Hand-over after the visit to a switchboard builder: busbar current transformer, 2500/5 A

The customer builds low-voltage main panels and bills on the meter readings. He needs a measuring transformer that goes over the incoming conductor before it is bolted up. We expect 20,000 a year. It is a middle-priced product: price matters, but accuracy and a sound seal come first.

**Conductors:** bars 100 x 20 or 80 x 40 mm, flat or upright; a 60 x 60 mm stack; cable up to 85 mm across.

**Rating (IEC 61869-2):** 50 Hz, 10 VA in class 0.5S, security factor 5 or less, 120% current continuously in 50 °C air. Highest voltage 720 V, tested at 3 kV for a minute. At least 8 mm clearance and 14 mm creepage from conductor to terminals. Faults reach 100 kA for one second; the bar's own supports take the forces.

**Room:** at most 160 wide, 75 deep and 180 mm high, without our fixing kit. At most 1.2 kg, since it may hang on the bar.

**Fixing:** it must take our bagged kit. That is push-in feet 15.5 x 1.5 mm in pairs at 80.5 mm centres, and M5 busbar screws with insulating tips and DIN 557 square nuts, tightened to 0.3 N m.

**Meter side:** solid wire of 1.5 to 6 mm². The fitter must be able to short the secondary before he takes the meter off. The utility seals the connections with a wire. Nobody may reach them with the seal whole, and an inspector must see at a glance that they are shut off. Opening them should take a finger, under 15 N. Case IP30, wire entries IP20.

**Our means:** tool room, press shop, plastics moulding, coil winding, resin casting, machining and assembly. Outside suppliers cover laminations and strip, castings, plating, springs, fasteners, foams, tapes and printed parts.

# The design

**What the panel asks**

One pass of the conductor is the primary, so 2500 A must become 5 A with about 500 turns. Three loads matter: heat at 6 A in 50 °C air, 720 V between bar and meter circuit, and the push of the busbar screws. At 0.3 N m an M5 screw pushes with about 0.3 / (0.2 x 0.005) = 300 N.

**One closed ring round every conductor**

A split core could be fitted to a bolted bar, but this bar is still loose. Two joints of only 0.05 mm would need 0.5 T x 0.1 mm / µ0 = 40 A peak, or 28 A rms. That is 1.1% of the primary, nearly all of it phase error: over 35 minutes, where class 0.5S allows 30. The core is therefore jointless.

A long core round a flat 100 x 20 bar would be lower, but the bar may also stand upright. The window is a stepped cross of 101 x 22, 81 x 45 and 62 x 62 mm, both ways round, with an 85.5 mm circle. Its farthest corner lies 51.6 mm from the axis, and a round ring encloses it. Window wall, winding, core and case wall then add up to a half-width of 72 mm, so the case is 144 wide.

**A core that saturates in time**

The ring is 121 x 129.5 x 18 mm of grain-oriented strip. Its gross section is 4.25 x 18 = 76.5 mm², about 73 mm² of it steel. The burden is 10 VA / 25 A² = 0.4 ohm and the warm winding about 0.45 ohm, so it must supply 4.25 V at 5 A. That takes 4.25 / (4.44 x 50 x 499 x 73e-6) = 0.53 T. With saturation near 2 T, the core gives out at about four times rated current. Twice the section would pass nearly eight times, which the meter must not see.

I wind 499 turns. The missing turn raises the secondary current by 0.2%, against the loss to magnetising.

**Copper and heat**

The wire is 1.4 mm, or 1.54 mm²: 3.25 A/mm² at 5 A and 3.9 at 6 A. A turn is about 63 mm long, so 31 m of wire has 0.35 ohm cold. Warm, it gives off about 11 W at 5 A and, hotter still, about 17 W at 6 A. A 1.0 mm wire would double that. In the bore the wire needs three layers, because two hold only 484 turns side by side.

Two glass-filled PBT caps with 0.9 mm walls keep the wire off the core and its pull off the steel.

**Two shells, not a block of resin**

Casting the coil in resin would carry heat well. At this case size it would also fill some 300 cm³ and add about 450 g, which breaks the mass limit. I use two shells of flame-retardant polycarbonate, split across the window axis. Eight silicone foam pads hold the coil. Each is 10 mm thick in a gap of 20.3 - 13.5 = 6.8 mm, so it is squeezed by 32%.

**Keeping 720 V off the meter**

The seam runs round the window, right beside the coil. There the rear shell's sleeve laps the front shell's wall for 12 mm. The path from bar to coil is 1.0 + 12 + 1.0 = 14 mm of surface, then an air gap. The price is a front wall only 1 mm thick along the lap.

**Holding on to the bar**

Each face has a lug with three pockets for square nuts. The screws run down through it, 5 mm outside the face, and press on the bar. Behind the lug the wall grows from 2.2 to 3 mm, and four braces tie it to window wall and deck. Six slots a face, 16 x 1.8 mm, take the feet.

**Clamps over the shoulders of the ring**

Over the ring's crown, at 141 mm, the 10 mm terminal screws would leave no room for a floor beneath their tips. At 38.5 mm either side of the centre the ring has fallen away, so the head stays low.

Each terminal is a 32 x 12 x 2.5 mm brass bar with two M4 clamps, one at the front and one at the rear. The spare clamp takes the shorting bridge. Five turns lift the clamp plate 3.5 mm; a 6 mm² wire is 2.8 mm thick. The terminals with their wire shelves, not the 27 mm coil, set the case depth of 45 mm.

**A seal that guards the screws**

A single sealed lid would be simpler, but once it is off all four live screws lie bare. Instead an orange shutter covers each terminal and slides out 13 mm. A clear cover snaps on over their inner halves, so the shutters can be seen.

The cover's end walls stand outside a ridge on each shutter. Two bolts, 17 mm long, also block the shutters' crossbars until the cover has risen about 14 mm. The seal wire runs through the cover's ear, down the deck and out of the head's face. The bolts sit off centre, so the cover goes on one way round only.

The wire doesn't guard the four case screws. An orange plug with a printed seal mark is therefore glued into each screw well, flush with the face. Its floor is only 0.6 mm thick and has to be pierced to reach the screw.

**Tools for 20,000 a year**

- Shells, shutters, cover, caps and plugs are injection moulded. The shells draw along the window with 0.5° draft, and one top slide forms the upright holes.
- Terminals come off a progressive die and are tinned. Strip of 2.5 mm gives 3.6 threads.
- The core is wound from 0.27 mm strip, spot-welded and annealed.
- The coil is wound on a shuttle winder, varnished and taped. Pads are die cut.
- Four 2.9 x 13 tapping screws are bought, as are the M4 screws with captive washer and clamp plate.

**Closing it up**

The core is shut in its caps, wound and taped. Four pads and the coil go into the rear shell. The leads are soldered to the terminals, whose screws are already in, while these are still outside, away from the plastic. Each terminal then slides in with its shutter. Four more pads, the front shell and the case screws follow. The unit is tested, then the plugs are glued into the screw wells and the cover snaps on.

**Check against the brief**

- Conductors: met. The tightest fits are 1 mm in all on the 100 and 80 mm bars and 0.5 mm on an 85 mm cable.
- Size: met, 144 x 65 x 163.5 mm over lugs and cover. Mass: met, 1010 g.
- Class 0.5S at 10 VA: to be tested. Security factor: about 4 by calculation, to be tested.
- 120% current at 50 °C: to be tested. I estimate 118 °C in the winding. Enamel, varnish, tape and pads are all good for 155 °C (class F), at a slightly higher price. That leaves 155 - 118 = 37 K for the hot spot and the error of my estimate, where insulation for 120 °C would leave 2 K and class B only 130 - 118 = 12 K. The test must cover the caps and the polycarbonate beside the coil. The bar's own heat at 3000 A isn't shown in the estimate and has to be worked in.
- Clearance and creepage, conductor to terminals: met, over 26 mm from window to wire entry. The shortest path to the coil is 14 mm of surface and an air gap.
- 3 kV and 100 kA for a second: to be tested.
- Feet and nuts: met, with slots of 16 x 1.8 mm at 80.5 mm centres and pockets of 8.4 x 4.4 mm for nuts of 8 x 4 mm. Screw length: open. On a flat 100 x 20 bar the screws must span 134.5 - 81 = 53.5 mm from the lug's top, to be compared with our kit. Lug at 0.3 N m: to be tested. I estimate 14 MPa in the sections and up to 30 at sharp corners, so the torque must not be exceeded. The push is lasting and the polycarbonate warm, so creep must be calculated before release.
- Wire of 1.5 to 6 mm²: it goes in; pull-out to be tested. Shorting before the meter comes off: met, by a piece of the same wire from one spare clamp to the other.
- Barred screws and visible shutters: met if the seal wire is drawn tight; 14 mm of slack would free the shutters. Seal on screws and case: met by wire and plugs, the plugs' bond to be tested. With open wells the case screws could be taken out past a whole wire, and only the cover's legs would hold the shells together; snap legs are no seal. A plug is glued over π x 7.5 x 4 = 94 mm², so even a poor bond of 1 MPa holds 94 N, and its flush face offers no grip that leaves it unmarked. A repair costs new plugs.
- Opening force under 15 N: met by calculation, to be tested. With legs 7 mm wide, barbs at 55° and pips at 50°, I estimate 5 to 9 N for a shutter, but 20 to 35 N to pull both legs of the cover. Both figures assume slippery faces; dry polycarbonate on itself can reach a friction of 0.66, and then both would miss. The legs are therefore 2.5 mm wide, and the barbs and pips slope at 30°; the price is that an unsealed cover is easier to knock off. At that slope the pull is at most tan(30° + 33.4°) = 2.0 times the bending force, about 2.1 N for a leg and 2.2 N for a shutter's runner: 2 x 2.1 x 2.0 = 8.4 N for the cover and 2 x 2.2 x 2.0 = 8.8 N for a shutter.
- Wire entries IP20: met, 11.5 x 6 mm stops a finger, though not a thin tool. A bare wire pushed in could short the meter past a whole seal, so barring the connections stays open: the entries need closures that fit round the wire and are held by the seal, which the model lacks. Case IP30: to be tested.
- Volume: the processes suit 20,000 a year. Price: not costed.

The coil clears the window wall by only 0.4 mm, so the winding must be laid evenly.

design.py (build123d, millimetres) builds the pieces and their assembly, and ends with product, the parts list, where each made piece names the folder of its shop programs. Its other words: bodies: what moves as one, the first standing still; joins: how the copies of a body hold; joints: a tree, each at 0 in the pose drawn; after: joints that move first; holds_by: the pair that keeps a setting, or hand, or load; stops: copies that meet at the end of a range; couples: gears, screws, belts and cables; followers: pushed along until they touch; order: each copy with the way it comes from, and how far; show: about six seconds of the product at work; comes_out: pulls right out; in_place: wound, tied or threaded where it sits; limbs: a latch, tab or flap that bends as part of its piece; yearly: how many are made in a year; spec: the ratings, loads, sizes and flows of such a product; tools: tool points with their payload; harnesses: wires and cables with their ends, holds and runs, cut to length.

FILE: design.py
"""Busbar current transformer 2500/5 A, 10 VA in class 0.5S, 720 V."""
from math import atan2, degrees, radians, tan

from build123d import *


# Case. A depth runs from the seam toward a face.
WIDTH, DEPTH, HEIGHT = 144, 45, 163.5
SHOULDER_Z, NECK_Z, HEAD_Z, HEAD_W = 130, 138.5, 159, 94
CORNER_R, EDGE_R = 3, 1.5
WALL, ROOT_R, RIB, DRAFT, PLAY = 2.2, 0.5, 1.5, 0.5, 0.2
LIP_T, LIP_H = 1, 2.5
WINDOW_WALL, WINDOW_LAP = 2.4, 12  # over 14 of creepage from bar to coil
FACE = DEPTH / 2
FLOOR = FACE - WALL
PANEL, PANEL_R, PANEL_DEEP = 105, 15, 0.15

# CT window: bars 100 x 20 and 80 x 44, flat or upright, a stack 60 x 60, or cable to 85
AXIS_Z, CABLE_D, STEP_R = 72, 85.5, 0.5
STEPS = [(101, 22), (81, 45), (62, 62), (45, 81), (22, 101)]

# Slots for push-in feet 15.5 x 1.5
FOOT_PITCH, FOOT_W, FOOT_T, FOOT_EDGE = 80.5, 16, 1.8, 3.4
FOOT_DEEP = 12

# Screw wells
WELLS = [(x, z) for z in (19, 123) for x in (-56, 56)]
WELL_D = 7.5
SCREW_SEAT, SCREW_HOLE = 2.5, 3.2
BOSS_D, BOSS_L, PILOT_D = 6.5, 11.5, 2.45
PLUG_L, PLUG_T, PLUG_WALL = 4, 0.6, 1

# Lug: pockets for square nuts DIN 557 M5, holes for M5 busbar screws
LUG_Z, LUG_W, LUG_H, LUG_OUT, LUG_R, LUG_DRAFT = 130.3, 33, 8.4, 10, 1.5, 2
NUT_PITCH, NUT_W, NUT_H, LUG_HOLE = 10, 8.4, 4.4, 5.5
NUT_DEEP, CRUSH_R = 9, 0.4
GUSSET_T, GUSSET_Z = 2, 141.6
BRACE_X, BRACE_T, BACKING_W, BACKING_T = (5, 12.2), 2, 44, 0.8

# Face of the head
GROOVE_Z, GROOVE_PITCH, GROOVE_W, GROOVE_DEEP, GROOVES = 140, 4.6, 2.4, 0.8, 4
FLUTE_R, FLUTE_DEEP, FIELD_W = 10, 1, 11
ENTRY_X, ENTRY_Z, ENTRY_W, ENTRY_H, ENTRY_R = 39, 152.2, 11.5, 6, 2.2
SEAL_X, SEAL_Z, SEAL_D, SEAL_SLOT = -15, 152.5, 2, 4.5
SEAL_Y, SEAL_BOSS = -19, 4.4

# Coil: one turn under 500 offsets the magnetising error; 0.5 T at 10 VA, so the core saturates under 5 x rated current
CORE_ID, CORE_OD, CORE_W, STRIP = 121, 129.5, 18, 0.27
CAP_T, CAP_R, CAP_PLAY, CAP_PIPS = 0.9, 1, 0.3, 6
TURNS, WIRE_D, WRAP_T, COIL_PLAY = 499, 1.4, 0.3, 0.25
BUILD, BORE_BUILD = 3, 4.5  # the enamelled wire is 1.5: two layers outside, three in the bore
LEAD_X, LEAD_Y, LEAD_L, LEAD_HOLE, LOOP_Y = 4, 7.5, 46, 3, 12
PAD_L, PAD_W, PAD_T, PAD_R, PADS = 30, 12, 10, 2, 4
PRIMARY_A, SECONDARY_A, HZ = 2500, 5, 50
COIL_R = (CORE_ID + CORE_OD) / 4
CAP_W = (CORE_OD - CORE_ID) / 2 + 2 * (CAP_PLAY + CAP_T)
CAP_H = CORE_W / 2 + CAP_PLAY + CAP_T
WINDING_R = COIL_R + CAP_W / 2 + BUILD
COIL_FACE = CAP_H + BUILD + WRAP_T

# Terminals: M4 clamps for wire of 1.5 to 6 mm2 solid, or to 4 mm2 stranded
TERMINAL_X, TERMINAL_Z = 38.5, 149
TERMINAL_L, TERMINAL_W, TERMINAL_T, TERMINAL_R, WAIST_L = 32, 12, 2.5, 1.25, 12
TAG_L, TAG_W, EYE_W, EYE_D = 7, 4, 7.5, 2.2
THREAD, PITCH, SCREW_L, NECK_D, NECK_L, CLAMP_Y, CLAMP_LIFT = 4, 0.7, 10, 3.3, 1.7, 11, 3.5
PLATE_W, PLATE_L, PLATE_T, PLATE_HOLE = 9.6, 9, 1, 3.6
HEEL_W, HEEL_H, HEEL_LAND, BITE_R, BITE_PITCH = 1.1, 0.8, 0.2, 0.3, 5.5
WASHER_D, WASHER_T = 8, 0.5
POCKET_X, POCKET_Z, POCKET_W, CHANNEL_W = 30.5, 139, 10.4, 9
EYE_X = TERMINAL_W / 2 + TAG_L
WASHER_Z = TERMINAL_Z + HEEL_H + PLATE_T
SCREW_Z = WASHER_Z + WASHER_T

# Shutters
SHUTTER_L, SHUTTER_W, SHUTTER_H, SHUTTER_T, SHUTTER_R = 16, 37, 7, 1.5, 1
GRIP_R, GRIP_PITCH, GRIP_DOWN = 0.4, 1.5, 4.4
RIDGE_W, RIDGE_H = 1.5, 1.2
STROKE = 13
RUNNER_W, RUNNER_T, RUNNER_DOWN = 2, 1.5, 2.4
TONGUE_L, TONGUE_W, STOP_W, STOP_T = 34, 3, 15, 3
PIP_X, PIP_W, PIP_H, PIP_FLANK = 19.2, 2.8, 0.7, 30
SHUTTER_Z = HEAD_Z - PLAY
RUNNER_Y = FLOOR - PLAY
RUNNER_Z = SHUTTER_Z - RUNNER_DOWN - RUNNER_T / 2
RUNNER_L = HEAD_W / 2 - PIP_X + PIP_W / 2 + PLAY
STOP_X = POCKET_X + (FLOOR - STOP_W / 2) * tan(radians(DRAFT)) - STROKE
TRACK_H = RUNNER_T + 4 * PLAY

# Sealing cover
COVER_L, COVER_W, COVER_T, COVER_R, COVER_BEVEL, COVER_DRAFT = 77, 42, 1.5, 0.6, 2, 2
NOTCH_W, NOTCH_MOUTH, LEG_Y, EAR_D = 8, 13, 18, 5.5
LEG_W, LEG_T, LEG_L, LEG_TIP = 2.5, 1.5, 11, 0.8
BARB, BARB_L, BARB_RAMP = 0.9, 3.5, 30
BOLT_Y, BOLT_W, BOLT_T, BOLT_L, BOLT_TIP = -6, 4, 2, 17, 0.5
BOLT_X = STOP_X + 2 * PLAY + BOLT_T / 2
CREST_L = LEG_L + (BARB - PLAY / 2) / tan(radians(BARB_RAMP))
COVER_Z = HEAD_Z - (LEG_Y - COVER_T) * tan(radians(DRAFT))
COVER_H = HEIGHT - COVER_Z

SIDES = (-1, 1)
LEFT, RIGHT = (Align.MIN, Align.CENTER), (Align.MAX, Align.CENTER)
STANDING = (Align.CENTER, Align.MIN)


def drafted(section, start, end, angle=DRAFT, plane=Plane.XZ):
    """A section extruded from one depth to another, narrowing by the draft on its way."""
    root, prisms = plane.offset(start), []
    for island in section.faces():
        with BuildPart() as prism:
            with BuildSketch(root):
                add(island)
            extrude(amount=end - start)
            draft(prism.faces() - prism.faces().filter_by(plane), root, angle if end > start else -angle)
        prisms += prism.solids()
    return Part(prisms)


def outline(inset=0):
    with BuildSketch() as case:
        half = [(WIDTH / 2, 0), (WIDTH / 2, SHOULDER_Z), (HEAD_W / 2, NECK_Z), (HEAD_W / 2, HEAD_Z)]
        Polygon(*half, *[(-x, z) for x, z in reversed(half)], align=None)
        if inset:
            offset(amount=-inset, kind=Kind.INTERSECTION)
        fillet(case.vertices().sort_by(Axis.Y)[:4], CORNER_R - inset)
    return case.sketch


def window(grow=0):
    with BuildSketch() as opening:
        with Locations((0, AXIS_Z)):
            Circle(CABLE_D / 2 + grow)
            for w, h in STEPS:
                RectangleRounded(w + 2 * grow, h + 2 * grow, STEP_R + grow)
    return opening.sketch


def foot_slots(grow=0):
    with BuildSketch() as slots:
        with Locations((0, AXIS_Z)), PolarLocations(WIDTH / 2 - FOOT_EDGE, 3, 180, 270), GridLocations(0, FOOT_PITCH, 1, 2):
            Rectangle(FOOT_T + 2 * grow, FOOT_W + 2 * grow)
    return slots.sketch


def at_wells(diameter):
    with BuildSketch() as circles:
        with Locations(*WELLS):
            Circle(diameter / 2)
    return circles.sketch


def pair(x, z, w, h, align=Align.CENTER):
    """A rectangle at the right end of the head, and its twin at the left."""
    with BuildSketch() as twins:
        with Locations((x, z)):
            Rectangle(w, h, align=align)
        mirror(about=Plane.YZ)
    return twins.sketch


def seam_lip(play=0):
    """The lap round the case that locates the shells. It runs up past the terminals and stops under the shutters."""
    with BuildSketch() as lip:
        add(outline(WALL - LIP_T - play))
        add(outline(WALL + play), mode=Mode.SUBTRACT)
        add(pair(HEAD_W / 2, TERMINAL_Z + LIP_T + play, 2 * (SHUTTER_L + RIB - play), DEPTH, STANDING), mode=Mode.SUBTRACT)
    return lip.sketch


def window_lip(play=0):
    """The rear shell's sleeve, which goes over the front shell's window wall."""
    with BuildSketch() as lip:
        add(window(WINDOW_WALL + 2 * play))
        add(window(LIP_T + PLAY - play), mode=Mode.SUBTRACT)
    return lip.sketch


def lug():
    with BuildPart() as block:
        with BuildSketch(mode=Mode.PRIVATE) as gussets:
            with Locations((0, LUG_Z)), GridLocations(NUT_PITCH, 0, 4, 1):
                Rectangle(GUSSET_T, GUSSET_Z - LUG_Z, align=STANDING)
        add(drafted(gussets.sketch, FACE - WALL / 2, FACE + LUG_OUT))
        nose_z = LUG_Z + LUG_H / 2 - LUG_OUT * tan(radians(LUG_DRAFT))
        with BuildSketch(Plane.YZ):
            Polygon((-FACE, GUSSET_Z), (-FACE - LUG_OUT, GUSSET_Z), (-FACE - LUG_OUT, nose_z), align=None)
        extrude(amount=LUG_W, both=True, mode=Mode.SUBTRACT)
        with BuildSketch(Plane.XZ.offset(FACE)), Locations((0, LUG_Z)):
            RectangleRounded(LUG_W, LUG_H, LUG_R)
        extrude(amount=LUG_OUT, taper=LUG_DRAFT)
        with BuildSketch(mode=Mode.PRIVATE) as pockets:
            with Locations((0, LUG_Z)), GridLocations(NUT_PITCH, 0, 3, 1):
                Rectangle(NUT_W, NUT_H)
        add(drafted(pockets.sketch, FACE + LUG_OUT, FACE + LUG_OUT - NUT_DEEP), mode=Mode.SUBTRACT)
        # Crush ribs hold a nut that is pushed home
        with BuildSketch(Plane.XZ.offset(FACE)), Locations((0, LUG_Z)), GridLocations(NUT_PITCH, 0, 3, 1), GridLocations(NUT_W, 0, 2, 1):
            Circle(CRUSH_R)
        extrude(amount=LUG_OUT / 2, taper=3)
    return block.part


def top_holes(seal, top=HEIGHT):
    """The upright holes of a shell: for the busbar screws, the cover's leg and bolts, and the seal wire."""
    with BuildPart() as holes:
        with BuildSketch(Plane.XY.offset(top)), Locations((0, -FACE - LUG_OUT / 2)), GridLocations(NUT_PITCH, 0, 3, 1):
            Circle(LUG_HOLE / 2)
        extrude(amount=LUG_Z - LUG_H / 2 - top)
        with BuildSketch(Plane.XY.offset(top)):
            with Locations((0, LEG_T / 2 - LEG_Y)):
                Rectangle(LEG_W + 2 * PLAY, LEG_T + 2 * (BARB + PLAY))
            if seal:
                with Locations((0, BOLT_Y)), GridLocations(2 * BOLT_X, 0, 2, 1):
                    Rectangle(BOLT_T + 2 * PLAY, BOLT_W + PLAY)
        extrude(amount=HEAD_Z - WALL - ROOT_R - top)
        if seal:
            with BuildSketch(Plane.XY.offset(top)), Locations((SEAL_X, SEAL_Y)):
                Circle(SEAL_D / 2)
            extrude(amount=SEAL_Z - top, taper=DRAFT)
    return holes.part


def seal_slot():
    """The blind slot in the head's face that the seal wire's upright hole runs into."""
    with BuildSketch() as slot, Locations((SEAL_X, SEAL_Z)):
        SlotOverall(SEAL_SLOT, SEAL_D, rotation=90)
    return drafted(slot.sketch, FACE, -SEAL_Y - SEAL_D / 2)


def pip():
    with BuildSketch() as tooth:
        Trapezoid(PIP_W, PIP_H, PIP_FLANK, align=STANDING)
    return tooth.sketch


def dimples():
    """The seats of the shutters' pips, shut and open."""
    with BuildPart() as seats:
        with BuildSketch(Plane.XY.offset(RUNNER_Z)), Locations(*[(side * x, -RUNNER_Y) for side in SIDES for x in (PIP_X, PIP_X + STROKE)]):
            add(pip(), rotation=180)
        extrude(amount=RUNNER_T / 2 + PLAY, both=True)
    return seats.part


def shell(seal):
    """What both shells share. The seam is y = 0, the face looks toward -y."""
    with BuildPart() as hollow:
        add(drafted(outline(WALL), 0, FLOOR))
        fillet(hollow.faces().sort_by(Axis.Y)[0].edges(), ROOT_R)
        add(drafted(window(WINDOW_WALL), 0, FLOOR, -DRAFT), mode=Mode.SUBTRACT)
        add(drafted(foot_slots(RIB), FLOOR, FACE - FOOT_DEEP - RIB), mode=Mode.SUBTRACT)
        # Ribs tie the bosses to the wall and centre the coil
        with BuildSketch(mode=Mode.PRIVATE) as ribs:
            with Locations((0, AXIS_Z)):
                for x, z in WELLS:
                    Rectangle(WIDTH, RIB, rotation=degrees(atan2(z - AXIS_Z, x)), align=LEFT)
                Circle(WINDING_R + WRAP_T + COIL_PLAY, mode=Mode.SUBTRACT)
        add(drafted(ribs.sketch, FLOOR, LIP_H + RIB), mode=Mode.SUBTRACT)
        # Behind the lug the wall is thicker, and braces carry its load into window wall and deck
        brace_z = AXIS_Z + STEPS[0][0] / 2 + STEP_R
        with BuildSketch(Plane.XZ.offset(FLOOR)), Locations((0, brace_z)):
            Rectangle(BACKING_W, TERMINAL_Z - WALL - brace_z, align=STANDING)
        extrude(amount=-BACKING_T, taper=60, mode=Mode.SUBTRACT)
        for x in BRACE_X:
            add(drafted(pair(x, brace_z, BRACE_T, HEAD_Z - brace_z, STANDING), FLOOR, COIL_FACE + WIRE_D), mode=Mode.SUBTRACT)
        # Blocks for the terminal pockets
        blocks = pair(POCKET_X, POCKET_Z, SHUTTER_L, RUNNER_Z - POCKET_Z, Align.MIN)
        add(drafted(blocks, FLOOR, 0), mode=Mode.SUBTRACT)
        if seal:
            # A boss walls the seal wire's passage off from the live parts
            with BuildSketch(mode=Mode.PRIVATE) as boss, Locations((SEAL_X, HEAD_Z)):
                SlotOverall(2 * (HEAD_Z - SEAL_Z) + SEAL_SLOT + SEAL_BOSS - SEAL_D, SEAL_BOSS, rotation=90)
            add(drafted(boss.sketch, FLOOR, -SEAL_Y - SEAL_BOSS / 2), mode=Mode.SUBTRACT)

    with BuildPart() as half:
        add(drafted(outline(), 0, FACE))
        fillet(half.faces().sort_by(Axis.Y)[0].edges(), EDGE_R)
        add(hollow.part, mode=Mode.SUBTRACT)
        add(drafted(window(), 0, FACE, -DRAFT), mode=Mode.SUBTRACT)
        add(drafted(foot_slots(), FACE, FACE - FOOT_DEEP), mode=Mode.SUBTRACT)
        # Shallow field round the window, whose edge is rounded
        with BuildSketch(Plane.XZ.offset(FACE)), Locations((0, AXIS_Z)):
            RectangleRounded(PANEL, PANEL, PANEL_R)
        extrude(amount=-PANEL_DEEP, mode=Mode.SUBTRACT)
        field = half.faces(Select.LAST).filter_by(Plane.XZ).sort_by(Axis.Y)[-1]
        fillet(field.inner_wires()[0].edges(), STEP_R)

        # Clamp wells, terminal slots, closed rooms for the screw tips and tracks for the runners
        slot_z, slot_h = TERMINAL_Z - TERMINAL_T / 2, TERMINAL_T + 2 * PLAY
        with BuildSketch(mode=Mode.PRIVATE) as pockets:
            add(pair(TERMINAL_X, slot_z, POCKET_W, RUNNER_Z - slot_z, STANDING))
            add(pair(TERMINAL_X, slot_z, CHANNEL_W, slot_h + 3 * RIB))
            add(pair(TERMINAL_X, POCKET_Z + RIB, POCKET_W, slot_z - slot_h / 2 - POCKET_Z - 2 * RIB, STANDING))
            add(pair(HEAD_W / 2, RUNNER_Z, 2 * (RUNNER_L + 2 * PLAY), TRACK_H))
        add(drafted(pockets.sketch, 0, FLOOR), mode=Mode.SUBTRACT)
        # A shelf leads the wire from its entry down onto the terminal
        add(drafted(pair(TERMINAL_X, ENTRY_Z - ENTRY_H / 2 - RIB, TERMINAL_W, RIB, STANDING), FLOOR, TERMINAL_L / 2 + PLAY))
        add(drafted(pair(TERMINAL_X, slot_z, TERMINAL_W + 2 * PLAY, slot_h), 0, TERMINAL_L / 2 + PLAY), mode=Mode.SUBTRACT)
        add(drafted(pair(POCKET_X, slot_z, 2 * WALL, slot_h), 0, TAG_W / 2 + TERMINAL_R), mode=Mode.SUBTRACT)
        add(dimples(), mode=Mode.SUBTRACT)
        # Bays for the shutters, through deck and end wall; a barrier stays between each shutter's skirt and the clamps
        sill_z = SHUTTER_Z - SHUTTER_H - 2 * PLAY
        with BuildSketch(mode=Mode.PRIVATE) as bays:
            add(pair(HEAD_W / 2, RUNNER_Z, 2 * SHUTTER_L + 1.5 * PLAY, SHUTTER_H, STANDING))
            add(pair(HEAD_W / 2, sill_z, 2 * (SHUTTER_T + 3 * PLAY), SHUTTER_H, STANDING))
        add(drafted(bays.sketch, 0, SHUTTER_W / 2 + PLAY), mode=Mode.SUBTRACT)
        # Notches in the pocket walls guide the shutters' tongues
        add(drafted(pair(TERMINAL_X, sill_z, SHUTTER_L + WALL, RUNNER_Z - sill_z, STANDING), 0, TONGUE_W / 2 + 2 * PLAY), mode=Mode.SUBTRACT)

        # Grooves of the head, with a marking field under each wire entry
        with BuildSketch(Plane.XZ.offset(FACE)):
            with Locations(*[(0, GROOVE_Z + i * GROOVE_PITCH) for i in range(GROOVES)]):
                Rectangle(HEAD_W, GROOVE_W)
            add(pair(ENTRY_X, GROOVE_Z + GROOVE_PITCH, FIELD_W, GROOVE_PITCH), mode=Mode.SUBTRACT)
        extrude(amount=-GROOVE_DEEP, mode=Mode.SUBTRACT)
        # A flute clears the head of the middle busbar screw
        with BuildSketch(Plane.XY.offset(LUG_Z + LUG_H / 2)), Locations((0, FLUTE_DEEP - FACE - FLUTE_R)):
            Circle(FLUTE_R)
        extrude(amount=HEAD_Z - LUG_Z, mode=Mode.SUBTRACT)
        # Wire entries, and the seal wire's way out
        with BuildSketch(Plane.XZ.offset(FACE)):
            with Locations((0, ENTRY_Z)), GridLocations(2 * ENTRY_X, 0, 2, 1):
                RectangleRounded(ENTRY_W, ENTRY_H, ENTRY_R)
        extrude(amount=-WALL, mode=Mode.SUBTRACT)
        if seal:
            add(seal_slot(), mode=Mode.SUBTRACT)
        # The ledge that the cover's barb slides down and catches under
        nose, under = -LEG_Y - PLAY / 2, COVER_Z - LEG_L
        with BuildSketch(Plane.YZ):
            Polygon((-FLOOR, under), (nose, under), (nose, under + LIP_T), (-FLOOR, under + LIP_T + WALL), align=None)
        extrude(amount=BRACE_X[0], both=True)
        add(lug())
        add(top_holes(seal), mode=Mode.SUBTRACT)
    return half.part


def make_front_shell():
    with BuildPart() as front:
        add(shell(seal=True))
        add(drafted(at_wells(WELL_D + 2 * RIB), FLOOR, 0))
        add(drafted(at_wells(WELL_D), FACE, SCREW_SEAT), mode=Mode.SUBTRACT)
        with BuildSketch(Plane.XZ):
            add(at_wells(SCREW_HOLE))
            add(seam_lip(PLAY))
        extrude(amount=LIP_H + PLAY, mode=Mode.SUBTRACT)
        add(drafted(window_lip(PLAY), 0, WINDOW_LAP + PLAY), mode=Mode.SUBTRACT)
    return front.part


def make_rear_shell():
    # Its face repeats the front one, less the seal slot; it carries the screw bosses and the lips
    with BuildPart() as rear:
        add(shell(seal=False))
        add(drafted(at_wells(WELL_D + 2 * RIB), FLOOR, BOSS_L - RIB))
        add(drafted(at_wells(BOSS_D), BOSS_L, 0))
        add(drafted(at_wells(WELL_D), FACE, BOSS_L), mode=Mode.SUBTRACT)
        add(drafted(at_wells(PILOT_D), 0, BOSS_L), mode=Mode.SUBTRACT)
        with BuildSketch(Plane.XZ):
            add(seam_lip())
        extrude(amount=-LIP_H)
        add(drafted(window_lip(), 0, -WINDOW_LAP))
    return rear.part


def make_seal_plug():
    """It closes a screw well of the front shell, flush with the face. Its thin floor bears the seal mark."""
    with BuildSketch() as rim:
        Circle(WELL_D / 2)
    with BuildPart() as plug:
        add(drafted(rim.sketch, FACE, FACE - PLUG_L))
        with BuildSketch(Plane.XZ.offset(FACE - PLUG_L)):
            Circle(WELL_D / 2 - PLUG_WALL)
        extrude(amount=PLUG_L - PLUG_T, taper=DRAFT, mode=Mode.SUBTRACT)
    return plug.part


def make_core():
    with BuildPart() as core:
        Cylinder(CORE_OD / 2, CORE_W)
        Hole(CORE_ID / 2)
    return core.part


def ring(width):
    with BuildSketch() as band:
        Circle(COIL_R + width / 2)
        Circle(COIL_R - width / 2, mode=Mode.SUBTRACT)
    return band.sketch


def cap_trough():
    return drafted(ring(CAP_W - 2 * CAP_T), 0, CAP_H - CAP_T, plane=Plane.XY)


def make_core_cap():
    with BuildPart() as cap:
        add(drafted(ring(CAP_W), 0, CAP_H, plane=Plane.XY))
        fillet(cap.faces().sort_by(Axis.Z)[-1].edges(), CAP_R)
        add(cap_trough(), mode=Mode.SUBTRACT)
        # Crush pips steady the core and take up the scatter of its width, so that the rims bear the winding's pull
        with BuildSketch(Plane.XY.offset(CAP_H - CAP_T)), PolarLocations(COIL_R, CAP_PIPS):
            Circle(CRUSH_R)
        extrude(amount=-CAP_PLAY, taper=30)
    return cap.part


def coil_section(build, bore_build):
    """The outline round the capped core at a height of build, which is greater in the bore."""
    with BuildSketch() as section, Locations((COIL_R + (build - bore_build) / 2, 0)):
        RectangleRounded(CAP_W + build + bore_build, 2 * (CAP_H + build), CAP_R + build)
    return section.sketch


def layer(inner, outer):
    with BuildPart() as wound:
        with BuildSketch(Plane.XZ):
            add(outer)
            add(inner, mode=Mode.SUBTRACT)
        revolve(axis=Axis.Z)
    return wound.part


def make_winding():
    with BuildPart() as winding:
        add(layer(coil_section(0, 0), coil_section(BUILD, BORE_BUILD)))
        # The turns part where the start of the first layer comes up as lead S1
        with BuildSketch(Plane.XZ.offset(-COIL_R)), Locations((-LEAD_X, LEAD_Y)):
            SlotOverall(LEAD_HOLE, WIRE_D, rotation=90)
        extrude(amount=-2 * CAP_W, mode=Mode.SUBTRACT)
    return winding.part


def make_coil_wrap():
    with BuildPart() as wrap:
        add(layer(coil_section(BUILD, BORE_BUILD), coil_section(BUILD + WRAP_T, BORE_BUILD + WRAP_T)))
        # The tape parts round the winding's two sleeved ends and anchors them
        with BuildSketch(Plane.XZ.offset(-COIL_R)), Locations((0, LEAD_Y)), GridLocations(2 * LEAD_X, 0, 2, 1):
            Circle(LEAD_HOLE / 2)
        extrude(amount=-2 * CAP_W, mode=Mode.SUBTRACT)
    return wrap.part


def make_coil_pad():
    # Drawn at its free thickness; the shells squeeze it by a third
    with BuildPart() as pad:
        with BuildSketch():
            RectangleRounded(PAD_W, PAD_L, PAD_R)
        extrude(amount=PAD_T)
    return pad.part


def terminal_outline():
    """A bar that is waisted where it crosses the seam of the case, with a necked solder tag."""
    x, y = TERMINAL_W / 2, TERMINAL_L / 2
    half = [(0, WAIST_L / 2), (x, WAIST_L / 2), (x, y), (-x, y), (-x, TAG_W / 2),
            (EYE_W / 2 - EYE_X, TAG_W / 2), (EYE_W / 4 - EYE_X, EYE_W / 2), (-EYE_W / 2 - EYE_X, EYE_W / 2)]
    return half + [(u, -v) for u, v in reversed(half)]


def make_terminal():
    """Its clamping face is z = 0."""
    with BuildPart() as terminal:
        with BuildSketch() as flat:
            Polygon(*terminal_outline(), align=None)
            fillet(flat.vertices(), TERMINAL_R)
        extrude(amount=-TERMINAL_T)
        with GridLocations(0, 2 * CLAMP_Y, 1, 2):
            Hole(THREAD / 2)
        with Locations((-EYE_X, 0)):
            Hole(EYE_D / 2)
    return terminal.part


def make_clamp_plate():
    """Of its turned-down sides, one gathers the wire against the screw and the other is the heel. Two ribs bite the wire."""
    x, top = PLATE_W / 2, HEEL_H + PLATE_T
    with BuildPart() as plate:
        with BuildSketch(Plane.XZ):
            Polygon((0, HEEL_H), (x - HEEL_W, HEEL_H), (x - HEEL_LAND, 0), (x, 0), (x, PLATE_T), (x - HEEL_H, top), (0, top), align=None)
            mirror(about=Plane.YZ)
        extrude(amount=PLATE_L / 2, both=True)
        with BuildSketch(Plane.YZ), Locations((0, HEEL_H)), GridLocations(BITE_PITCH, 0, 2, 1):
            Circle(BITE_R)
        extrude(amount=x - HEEL_LAND, both=True)
        Hole(PLATE_HOLE / 2)
    return plate.part


def shutter_hollow():
    with BuildSketch() as room, Locations((-SHUTTER_T, 0)):
        Rectangle(SHUTTER_L, SHUTTER_W - 2 * SHUTTER_T, align=RIGHT)
    return drafted(room.sketch, -SHUTTER_H, -SHUTTER_T, 2 * DRAFT, Plane.XY)


def make_shutter():
    """The origin is the middle of its outer top edge; it opens toward +x."""
    under = -RUNNER_DOWN - RUNNER_T
    with BuildPart() as shutter:
        with BuildSketch(Plane.XZ) as side:
            Rectangle(SHUTTER_L, -under, align=Align.MAX)
            Rectangle(SHUTTER_T + PLAY, SHUTTER_H, align=Align.MAX)
            fillet(side.vertices().sort_by_distance((0, 0, 0))[0], SHUTTER_R)
            with Locations((0, -GRIP_DOWN)), GridLocations(0, GRIP_PITCH, 1, 3):
                Circle(GRIP_R)
        extrude(amount=SHUTTER_W / 2, both=True)
        add(shutter_hollow(), mode=Mode.SUBTRACT)
        # Springy runners, each with a detent pip
        with BuildSketch(Plane.XY.offset(under)):
            with Locations((PIP_X - HEAD_W / 2, RUNNER_Y)):
                add(pip())
            with Locations((0, RUNNER_Y)):
                Rectangle(RUNNER_L, RUNNER_W, align=Align.MAX)
            mirror(about=Plane.XZ)
        extrude(amount=RUNNER_T)
        # A deep tongue under the deck carries the open shutter, and its crossbar stops at the pocket wall or the cover's bolt
        with BuildSketch(mode=Mode.PRIVATE) as tongue:
            with Locations((-TONGUE_L, 0)):
                Rectangle(TONGUE_L - SHUTTER_T / 2, TONGUE_W, align=LEFT)
            with Locations((STOP_X - HEAD_W / 2, 0)):
                Rectangle(STOP_T, STOP_W, align=RIGHT)
        add(drafted(tongue.sketch, -SHUTTER_T, -SHUTTER_H, plane=Plane.XY))
        with BuildSketch(), Locations((-SHUTTER_L, 0)):
            Rectangle(TONGUE_L, 2 * STOP_W, align=RIGHT)
        extrude(amount=-RUNNER_DOWN, mode=Mode.SUBTRACT)
        # The cover's end wall locks the shutter by this ridge
        with BuildSketch(), Locations(((COVER_L - HEAD_W) / 2 - COVER_T - 2 * PLAY, 0)):
            Rectangle(RIDGE_W, SHUTTER_W - 2 * SHUTTER_T, align=RIGHT)
        extrude(amount=RIDGE_H, taper=COVER_DRAFT)
    return shutter.part


def cover_form(inset=0):
    """The cover's outside, or with an inset its hollow."""
    with BuildSketch() as plan:
        edge = [(COVER_L / 2, COVER_W / 2), (NOTCH_MOUTH / 2, COVER_W / 2), (NOTCH_W / 2, LEG_Y)]
        edge += [(-x, y) for x, y in reversed(edge)]
        Polygon(*edge, *[(-x, -y) for x, y in edge], align=None)
        if inset:
            offset(amount=-inset, kind=Kind.INTERSECTION)
    with BuildSketch() as ear, Locations((SEAL_X, SEAL_Y)):
        Circle(EAR_D / 2)
    with BuildPart() as form:
        add(drafted(plan.sketch, 0, COVER_H - inset, COVER_DRAFT, Plane.XY))
        chamfer(form.faces().sort_by(Axis.Z)[-1].edges().filter_by(Axis.Y), COVER_BEVEL - inset / 2)
        if inset:
            add(drafted(ear.sketch, 0, COVER_H, -COVER_DRAFT, Plane.XY), mode=Mode.SUBTRACT)
        else:
            fillet(form.edges() - form.faces().sort_by(Axis.Z)[0].edges(), COVER_R)
            add(drafted(ear.sketch, 0, COVER_H, COVER_DRAFT, Plane.XY))
    return form.part


def leg_strip():
    """The tapering width of the cover's legs."""
    with BuildSketch() as strip:
        Rectangle(LEG_W, COVER_W)
    return drafted(strip.sketch, 0, -LEG_L - BARB_L, plane=Plane.XY)


def make_cover():
    """Its rim is z = 0."""
    lean = LEG_L * tan(radians(DRAFT))
    # Snap legs: one ramp leads in, a gentler one lets go
    back = LEG_Y - LEG_T + 1.5 * lean
    with BuildPart() as legs:
        with BuildSketch(Plane.YZ):
            Polygon((LEG_Y, 0), (LEG_Y - LEG_T, 0), (back, -LEG_L - BARB_L), (back + LEG_TIP, -LEG_L - BARB_L),
                    (LEG_Y + BARB, -CREST_L), (LEG_Y + lean, -LEG_L), align=None)
            mirror(about=Plane.YZ)
        extrude(amount=LEG_W, both=True)
        add(leg_strip(), mode=Mode.INTERSECT)
    # Two bolts guide and key the cover, and stand in the way of the shutters' crossbars until it is off
    with BuildPart() as bolts:
        with BuildSketch(mode=Mode.PRIVATE) as roots, Locations((0, BOLT_Y)), GridLocations(2 * BOLT_X, 0, 2, 1):
            Rectangle(BOLT_T, BOLT_W)
        add(drafted(roots.sketch, COVER_H - COVER_T, -BOLT_L, plane=Plane.XY))
        chamfer(bolts.edges().group_by(Axis.Z)[0], BOLT_TIP)
    with BuildPart() as cover:
        add(cover_form())
        add(cover_form(COVER_T), mode=Mode.SUBTRACT)
        add(legs.part)
        add(bolts.part)
        with Locations((SEAL_X, SEAL_Y)):
            Hole(SEAL_D / 2)
    return cover.part


def pan_screw(d, length, head_d, head_h, tip_d, tip_l):
    with BuildPart() as screw:
        with BuildSketch(Plane.XZ) as half:
            Polygon((0, -length), (tip_d / 2, -length), (d / 2, tip_l - length), (d / 2, 0), (head_d / 2, 0), (head_d / 2, head_h), (0, head_h), align=None)
            fillet(half.vertices().sort_by_distance((head_d, head_h, 0))[0], 0.55 * head_h)
        revolve(axis=Axis.Z)
        for turn in (0, 90):
            with BuildSketch(Plane.XZ.rotated((0, 0, turn))), Locations((0, head_h)):
                Trapezoid(d, 0.7 * head_h, 60, rotation=180, align=STANDING)
            extrude(amount=d / 8, both=True, mode=Mode.SUBTRACT)
    return screw.part


def make_terminal_screw():
    """Sold with washer and clamp plate on its neck: the thread is rolled after them and keeps them captive."""
    with BuildPart() as screw:
        add(pan_screw(THREAD, SCREW_L, head_d=8, head_h=3.1, tip_d=3.1, tip_l=0.5))
        with BuildSketch():
            Circle(THREAD)
            Circle(NECK_D / 2, mode=Mode.SUBTRACT)
        extrude(amount=-NECK_L, mode=Mode.SUBTRACT)
    return screw.part


def make_case_screw():
    return pan_screw(2.9, length=13, head_d=5.5, head_h=2.4, tip_d=0.6, tip_l=2.3)


def make_spring_washer():
    # Drawn flat, as the tightened screw presses it on the steel clamp plate
    with BuildPart() as washer:
        with BuildSketch():
            Circle(WASHER_D / 2)
        extrude(amount=WASHER_T)
        Hole(PLATE_HOLE / 2)
    return washer.part


CLAMPS = [(side * TERMINAL_X, end * CLAMP_Y) for side in SIDES for end in SIDES]

if __name__ == "__main__":
    cap, pad, terminal, shutter = make_core_cap(), make_coil_pad(), make_terminal(), make_shutter()
    plate, washer, screw, case_screw = make_clamp_plate(), make_spring_washer(), make_terminal_screw(), make_case_screw()
    plug = make_seal_plug()
    coil = Location((0, 0, AXIS_Z), (90, 0, 0))
    about = Rot(0, 0, 180)
    assembly = Compound(children=[
        about * make_rear_shell(),  # Rear shell-1
        Location() * make_front_shell(),  # Front shell-1
        coil * make_core(),  # Core-1
        *[coil * Rot(turn, 0, 0) * cap for turn in (0, 180)],  # Core cap
        coil * make_winding(),  # Secondary winding-1
        coil * make_coil_wrap(),  # Coil wrap-1
        *[coil * place * Pos(0, 0, depth) * pad for depth in (-FLOOR, FACE - 2 * PLAY - PAD_T) for place in PolarLocations(COIL_R, PADS, 45)],  # Coil pad
        *[turn * Pos(TERMINAL_X, 0, TERMINAL_Z) * terminal for turn in (about, Location())],  # Terminal
        *[Pos(x, y, TERMINAL_Z) * plate for x, y in CLAMPS],  # Clamp plate
        *[Pos(x, y, WASHER_Z) * washer for x, y in CLAMPS],  # Spring washer
        *[Pos(x, y, SCREW_Z) * screw for x, y in CLAMPS],  # Terminal screw
        *[turn * Pos(HEAD_W / 2, 0, SHUTTER_Z) * shutter for turn in (about, Location())],  # Shutter
        *[Location((x, -SCREW_SEAT, z), (90, 0, 0)) * case_screw for x, z in WELLS],  # Case screw
        *[Pos(x, 0, z) * plug for x, z in WELLS],  # Seal plug
        Pos(0, 0, COVER_Z) * make_cover(),  # Cover-1
    ])

COVER_LIFT = BOLT_L + WALL  # until the bolts are clear of the deck and the cover is in the hand
UNDONE = 360 * CLAMP_LIFT / PITCH  # open for the thickest wire
SCREW_OUT = TERMINAL_Z + SCREW_L - SCREW_Z  # the lift at which a screw leaves its thread
CLAMP_SCREW = "terminal screw M4x10 with captive spring washer and self-lifting clamp plate (SEMS)"
REAR_PADS, FRONT_PADS = ([f"Coil pad-{first + n}" for n in range(PADS)] for first in (1, PADS + 1))
FROM_FRONT = {"from": [0, -1, 0], "travel": DEPTH}
FROM_ABOVE = {"from": [0, 0, 1], "travel": 20}
POLES = list(enumerate(SIDES, 1))
POLE_OF = {1: 1, 2: 1, 3: 2, 4: 2}
BARED = {n: {"cover": COVER_LIFT, f"shutter {pole}": STROKE} for n, pole in POLE_OF.items()}

product = {
    "name": "Busbar current transformer 2500/5 A",
    "yearly": 20000,
    "pieces": {
        "Rear shell": {"folder": "rear_shell", "material": "PC V0", "finish": "#d2d1d3 plastic"},
        "Front shell": {"folder": "front_shell", "material": "PC V0", "finish": "#d2d1d3 plastic"},
        "Core": {"folder": "core", "material": "grain-oriented electrical steel", "finish": "steel"},
        "Core cap": {"folder": "core_cap", "material": "PBT-GF30 V0", "finish": "black plastic"},
        "Secondary winding": {"folder": "winding", "material": "copper winding", "finish": "copper"},  # enamel and varnish of class F
        "Coil wrap": {"folder": "coil_wrap", "material": "insulation winding", "finish": "#e3c75a plastic"},  # adhesive glass-cloth tape, for 155 C
        "Coil pad": {"folder": "coil_pad", "material": "foam", "finish": "dark grey foam"},  # silicone foam, for 155 C
        "Terminal": {"folder": "terminal", "material": "brass C260", "finish": "tin"},
        "Shutter": {"folder": "shutter", "material": "PC V0", "finish": "#ee7440 plastic"},
        "Cover": {"folder": "cover", "material": "PC V0", "finish": "clear"},
        "Seal plug": {"folder": "seal_plug", "material": "PC V0", "finish": "#ee7440 plastic"},
        "Terminal screw": {"bought": CLAMP_SCREW, "material": "steel", "finish": "zinc steel",
                           "threads": [{"male": True, "d": THREAD, "pitch": PITCH, "from": [0, 0, -NECK_L], "to": [0, 0, -SCREW_L]}]},
        "Spring washer": {"bought": CLAMP_SCREW, "material": "spring steel", "finish": "zinc steel"},
        "Clamp plate": {"bought": CLAMP_SCREW, "material": "steel", "finish": "zinc steel"},
        "Case screw": {"bought": "TAPPING 2.9x13"},
    },
    "bodies": {
        "case": ["Rear shell-1", "Front shell-1"],
        "cover": ["Cover-1"],
        **{f"shutter {n}": [f"Shutter-{n}"] for n, _ in POLES},
        **{f"screw {n}": [f"Terminal screw-{n}"] for n in POLE_OF},
        **{f"plate {n}": [f"Clamp plate-{n}", f"Spring washer-{n}"] for n in POLE_OF},  # the washer only lies on its plate
    },
    "joins": [
        ["Coil wrap-1", "Secondary winding-1", "glue"],
        *[[f"Core cap-{n}", "Secondary winding-1", "glue"] for n in (1, 2)],  # wound tight and varnished
        *[[pad, "Rear shell-1", "glue"] for pad in REAR_PADS],
        *[[pad, "Coil wrap-1", "glue"] for pad in FRONT_PADS],
        *[[f"Seal plug-{n}", "Front shell-1", "glue"] for n in range(1, 5)],
    ],
    "joints": [
        # Both legs and both runners catch, one in each shell, and both shells are stops; one of each is named
        {"name": "cover", "type": "slide", "on": "case", "moves": "cover", "at": [0, 0, COVER_Z], "axis": [0, 0, 1],
         "range": [0, COVER_LIFT], "comes_out": True, "holds_by": ["leg 1", "Front shell-1"]},
        *[{"name": f"shutter {n}", "type": "slide", "on": "case", "moves": f"shutter {n}", "at": [side * TERMINAL_X, 0, RUNNER_Z],
           "axis": [side, 0, 0], "range": [0, STROKE], "after": {"cover": COVER_LIFT}, "holds_by": [f"runner {n}{n}", "Rear shell-1"]}
          for n, side in POLES],
        *[{"name": f"screw {n}", "type": "screw", "on": "case", "moves": f"screw {n}", "at": [x, y, TERMINAL_Z], "axis": [0, 0, 1],
           "pitch": PITCH, "range": [0, 360 * SCREW_OUT / PITCH], "comes_out": True, "after": BARED[n]}
          for n, (x, y) in enumerate(CLAMPS, 1)],
        *[{"name": f"plate {n}", "type": "slide", "on": "case", "moves": f"plate {n}", "at": [x, y, TERMINAL_Z], "axis": [0, 0, 1],
           "range": [0, SCREW_OUT], "comes_out": True}
          for n, (x, y) in enumerate(CLAMPS, 1)],
    ],
    "stops": [
        {"joint": "cover", "at": 0, "between": ["Cover-1", "Front shell-1"]},
        *[{"joint": f"shutter {n}", "at": at, "between": [f"Shutter-{n}", "Rear shell-1"]} for n, _ in POLES for at in (0, STROKE)],
        *[{"joint": f"plate {n}", "at": 0, "between": [f"Clamp plate-{n}", f"Terminal-{pole}"]} for n, pole in POLE_OF.items()],
    ],
    # Each plate rises on its screw's neck, while the walls of the well keep it from turning
    "couples": [{"follows": f"plate {n}", "drive": f"screw {n}", "ratio": PITCH / 360, "between": [f"Clamp plate-{n}", f"Terminal screw-{n}"]}
                for n in POLE_OF],
    "limbs": [
        *[{"name": f"leg {n}", "of": "Cover-1", "at": [0, end * (LEG_Y - LEG_T / 2), COVER_Z], "axis": [-end, 0, 0], "range": [0, 4],
           "box": [[-LEG_W, end * LEG_Y - WALL, -LEG_L - BARB_L - 1], [LEG_W, end * LEG_Y + WALL, -PLAY]]} for n, end in POLES],
        *[{"name": f"runner {n}{k}", "of": f"Shutter-{n}", "axis": [0, 0, end], "range": [0, 2.7],
           "at": [side * (HEAD_W / 2 - SHUTTER_L), side * end * (RUNNER_Y - RUNNER_W / 2), RUNNER_Z],
           "box": [[-RUNNER_L - 1, end * RUNNER_Y - WALL, -SHUTTER_H], [-SHUTTER_L - PLAY, end * RUNNER_Y + WALL, 0]]}
          for n, side in POLES for k, end in POLES],
    ],
    "followers": [
        *[{"joint": f"leg {n}", "between": [f"leg {n}", "Rear shell-1" if end > 0 else "Front shell-1"], "toward": -1} for n, end in POLES],
        *[{"joint": f"runner {n}{k}", "between": [f"runner {n}{k}", "Rear shell-1" if side == end else "Front shell-1"], "toward": -1}
          for n, side in POLES for k, end in POLES],
    ],
    "harnesses": [
        # The winding's own ends in PTFE sleeves. They are hooked into the tags and soldered before the terminals go into the case
        {"name": f"Lead S{n}", "after": "Coil wrap-1",
         "ends": {"coil": {"on": "Secondary winding-1", "by": "lead", "at": [side * LEAD_X, -LEAD_Y, AXIS_Z + WINDING_R], "out": [0, 1, 1]},
                  "tag": {"on": f"Terminal-{n}", "by": "solder", "out": [0, 1, 0],
                          "at": [side * (TERMINAL_X - EYE_X), EYE_W / 2, TERMINAL_Z - TERMINAL_T / 2]}},
         "runs": [["coil", LEAD_L, [side * (LEAD_X + TERMINAL_X - EYE_X) / 2, LOOP_Y, TERMINAL_Z - TERMINAL_T], "tag"]],
         "wires": [[f"S{n}", "coil.1", "tag.1", f"1.54 mm2 PTFE {colour}", SECONDARY_A]]}
        for (n, side), colour in zip(POLES, ("red", "black"))],
    "order": [
        {"group": "coil", "steps": [
            {"put": ["Core cap-2"]},
            {"put": ["Core-1"], **FROM_FRONT},
            {"put": ["Core cap-1"], **FROM_FRONT},
            {"put": ["Secondary winding-1"], "in_place": "wound"},
            {"put": ["Coil wrap-1"], "in_place": "wound"}]},
        *[{"group": f"terminal {n}", "steps": [
            {"put": [f"Terminal-{n}"]},
            *[{"put": [f"Terminal screw-{k}", f"Spring washer-{k}", f"Clamp plate-{k}"], **FROM_ABOVE} for k in (2 * n - 1, 2 * n)]]}
          for n, _ in POLES],
        {"put": ["Rear shell-1"]},
        {"put": REAR_PADS, **FROM_FRONT},
        {"put": ["@coil"], **FROM_FRONT},
        # Each shutter goes in with its terminal, the tongue lying between the two screws
        *[{"put": [f"@terminal {n}", f"Shutter-{n}"], **FROM_FRONT} for n, _ in POLES],
        {"put": FRONT_PADS, **FROM_FRONT},
        {"put": ["Front shell-1"], **FROM_FRONT},
        {"put": [f"Case screw-{n}" for n in range(1, 5)], **FROM_FRONT},
        {"put": [f"Seal plug-{n}" for n in range(1, 5)], **FROM_FRONT},
        {"put": ["Cover-1"], **FROM_ABOVE},
    ],
    "show": [
        {"move": {"cover": COVER_LIFT}, "seconds": 0.8},
        {"move": {"shutter 1": STROKE, "shutter 2": STROKE}, "seconds": 0.8},
        {"move": {"screw 1": UNDONE, "screw 3": UNDONE}, "seconds": 1.4},
        {"move": {"screw 1": 0, "screw 3": 0}, "seconds": 1.4},
        {"move": {"shutter 1": 0, "shutter 2": 0}, "seconds": 0.8},
        {"move": {"cover": 0}, "seconds": 0.8},
    ],
    "spec": {
        "size": [WIDTH, DEPTH + 2 * LUG_OUT, HEIGHT], "grams": 1010,
        # Volts are the insulation's rating, kA the bar's for 1 s. IP30 is the case's; open wire entries are IP20
        "volts": 720, "amps": PRIMARY_A, "hz": HZ, "ka": 100, "watts_lost": 11, "cooling": "AN", "ip": 30,
        "loads": [{"on": "Front shell-1", "newtons": 300, "way": [0, 0, 1], "at": [0, -FACE - LUG_OUT / 2, LUG_Z + NUT_H / 2]},  # busbar screw, 0.3 N m
                  {"on": "Terminal-2", "newtons": 100, "way": [0, 0, -1], "at": [TERMINAL_X, -CLAMP_Y, TERMINAL_Z]},  # screwdriver
                  {"joint": "screw 3", "newton_metres": 1.2}, {"joint": "shutter 2", "newtons": 50}],
        "mates": [[f"{half} shell-1", f"CT window {bar}"] for half in ("Front", "Rear") for bar in (100, 80)],
        "swap": {"pull": [0, -1, 0], "grip": "Front shell-1", "release": "unbolt the bar", "live": False, "tools": True},
    },
}
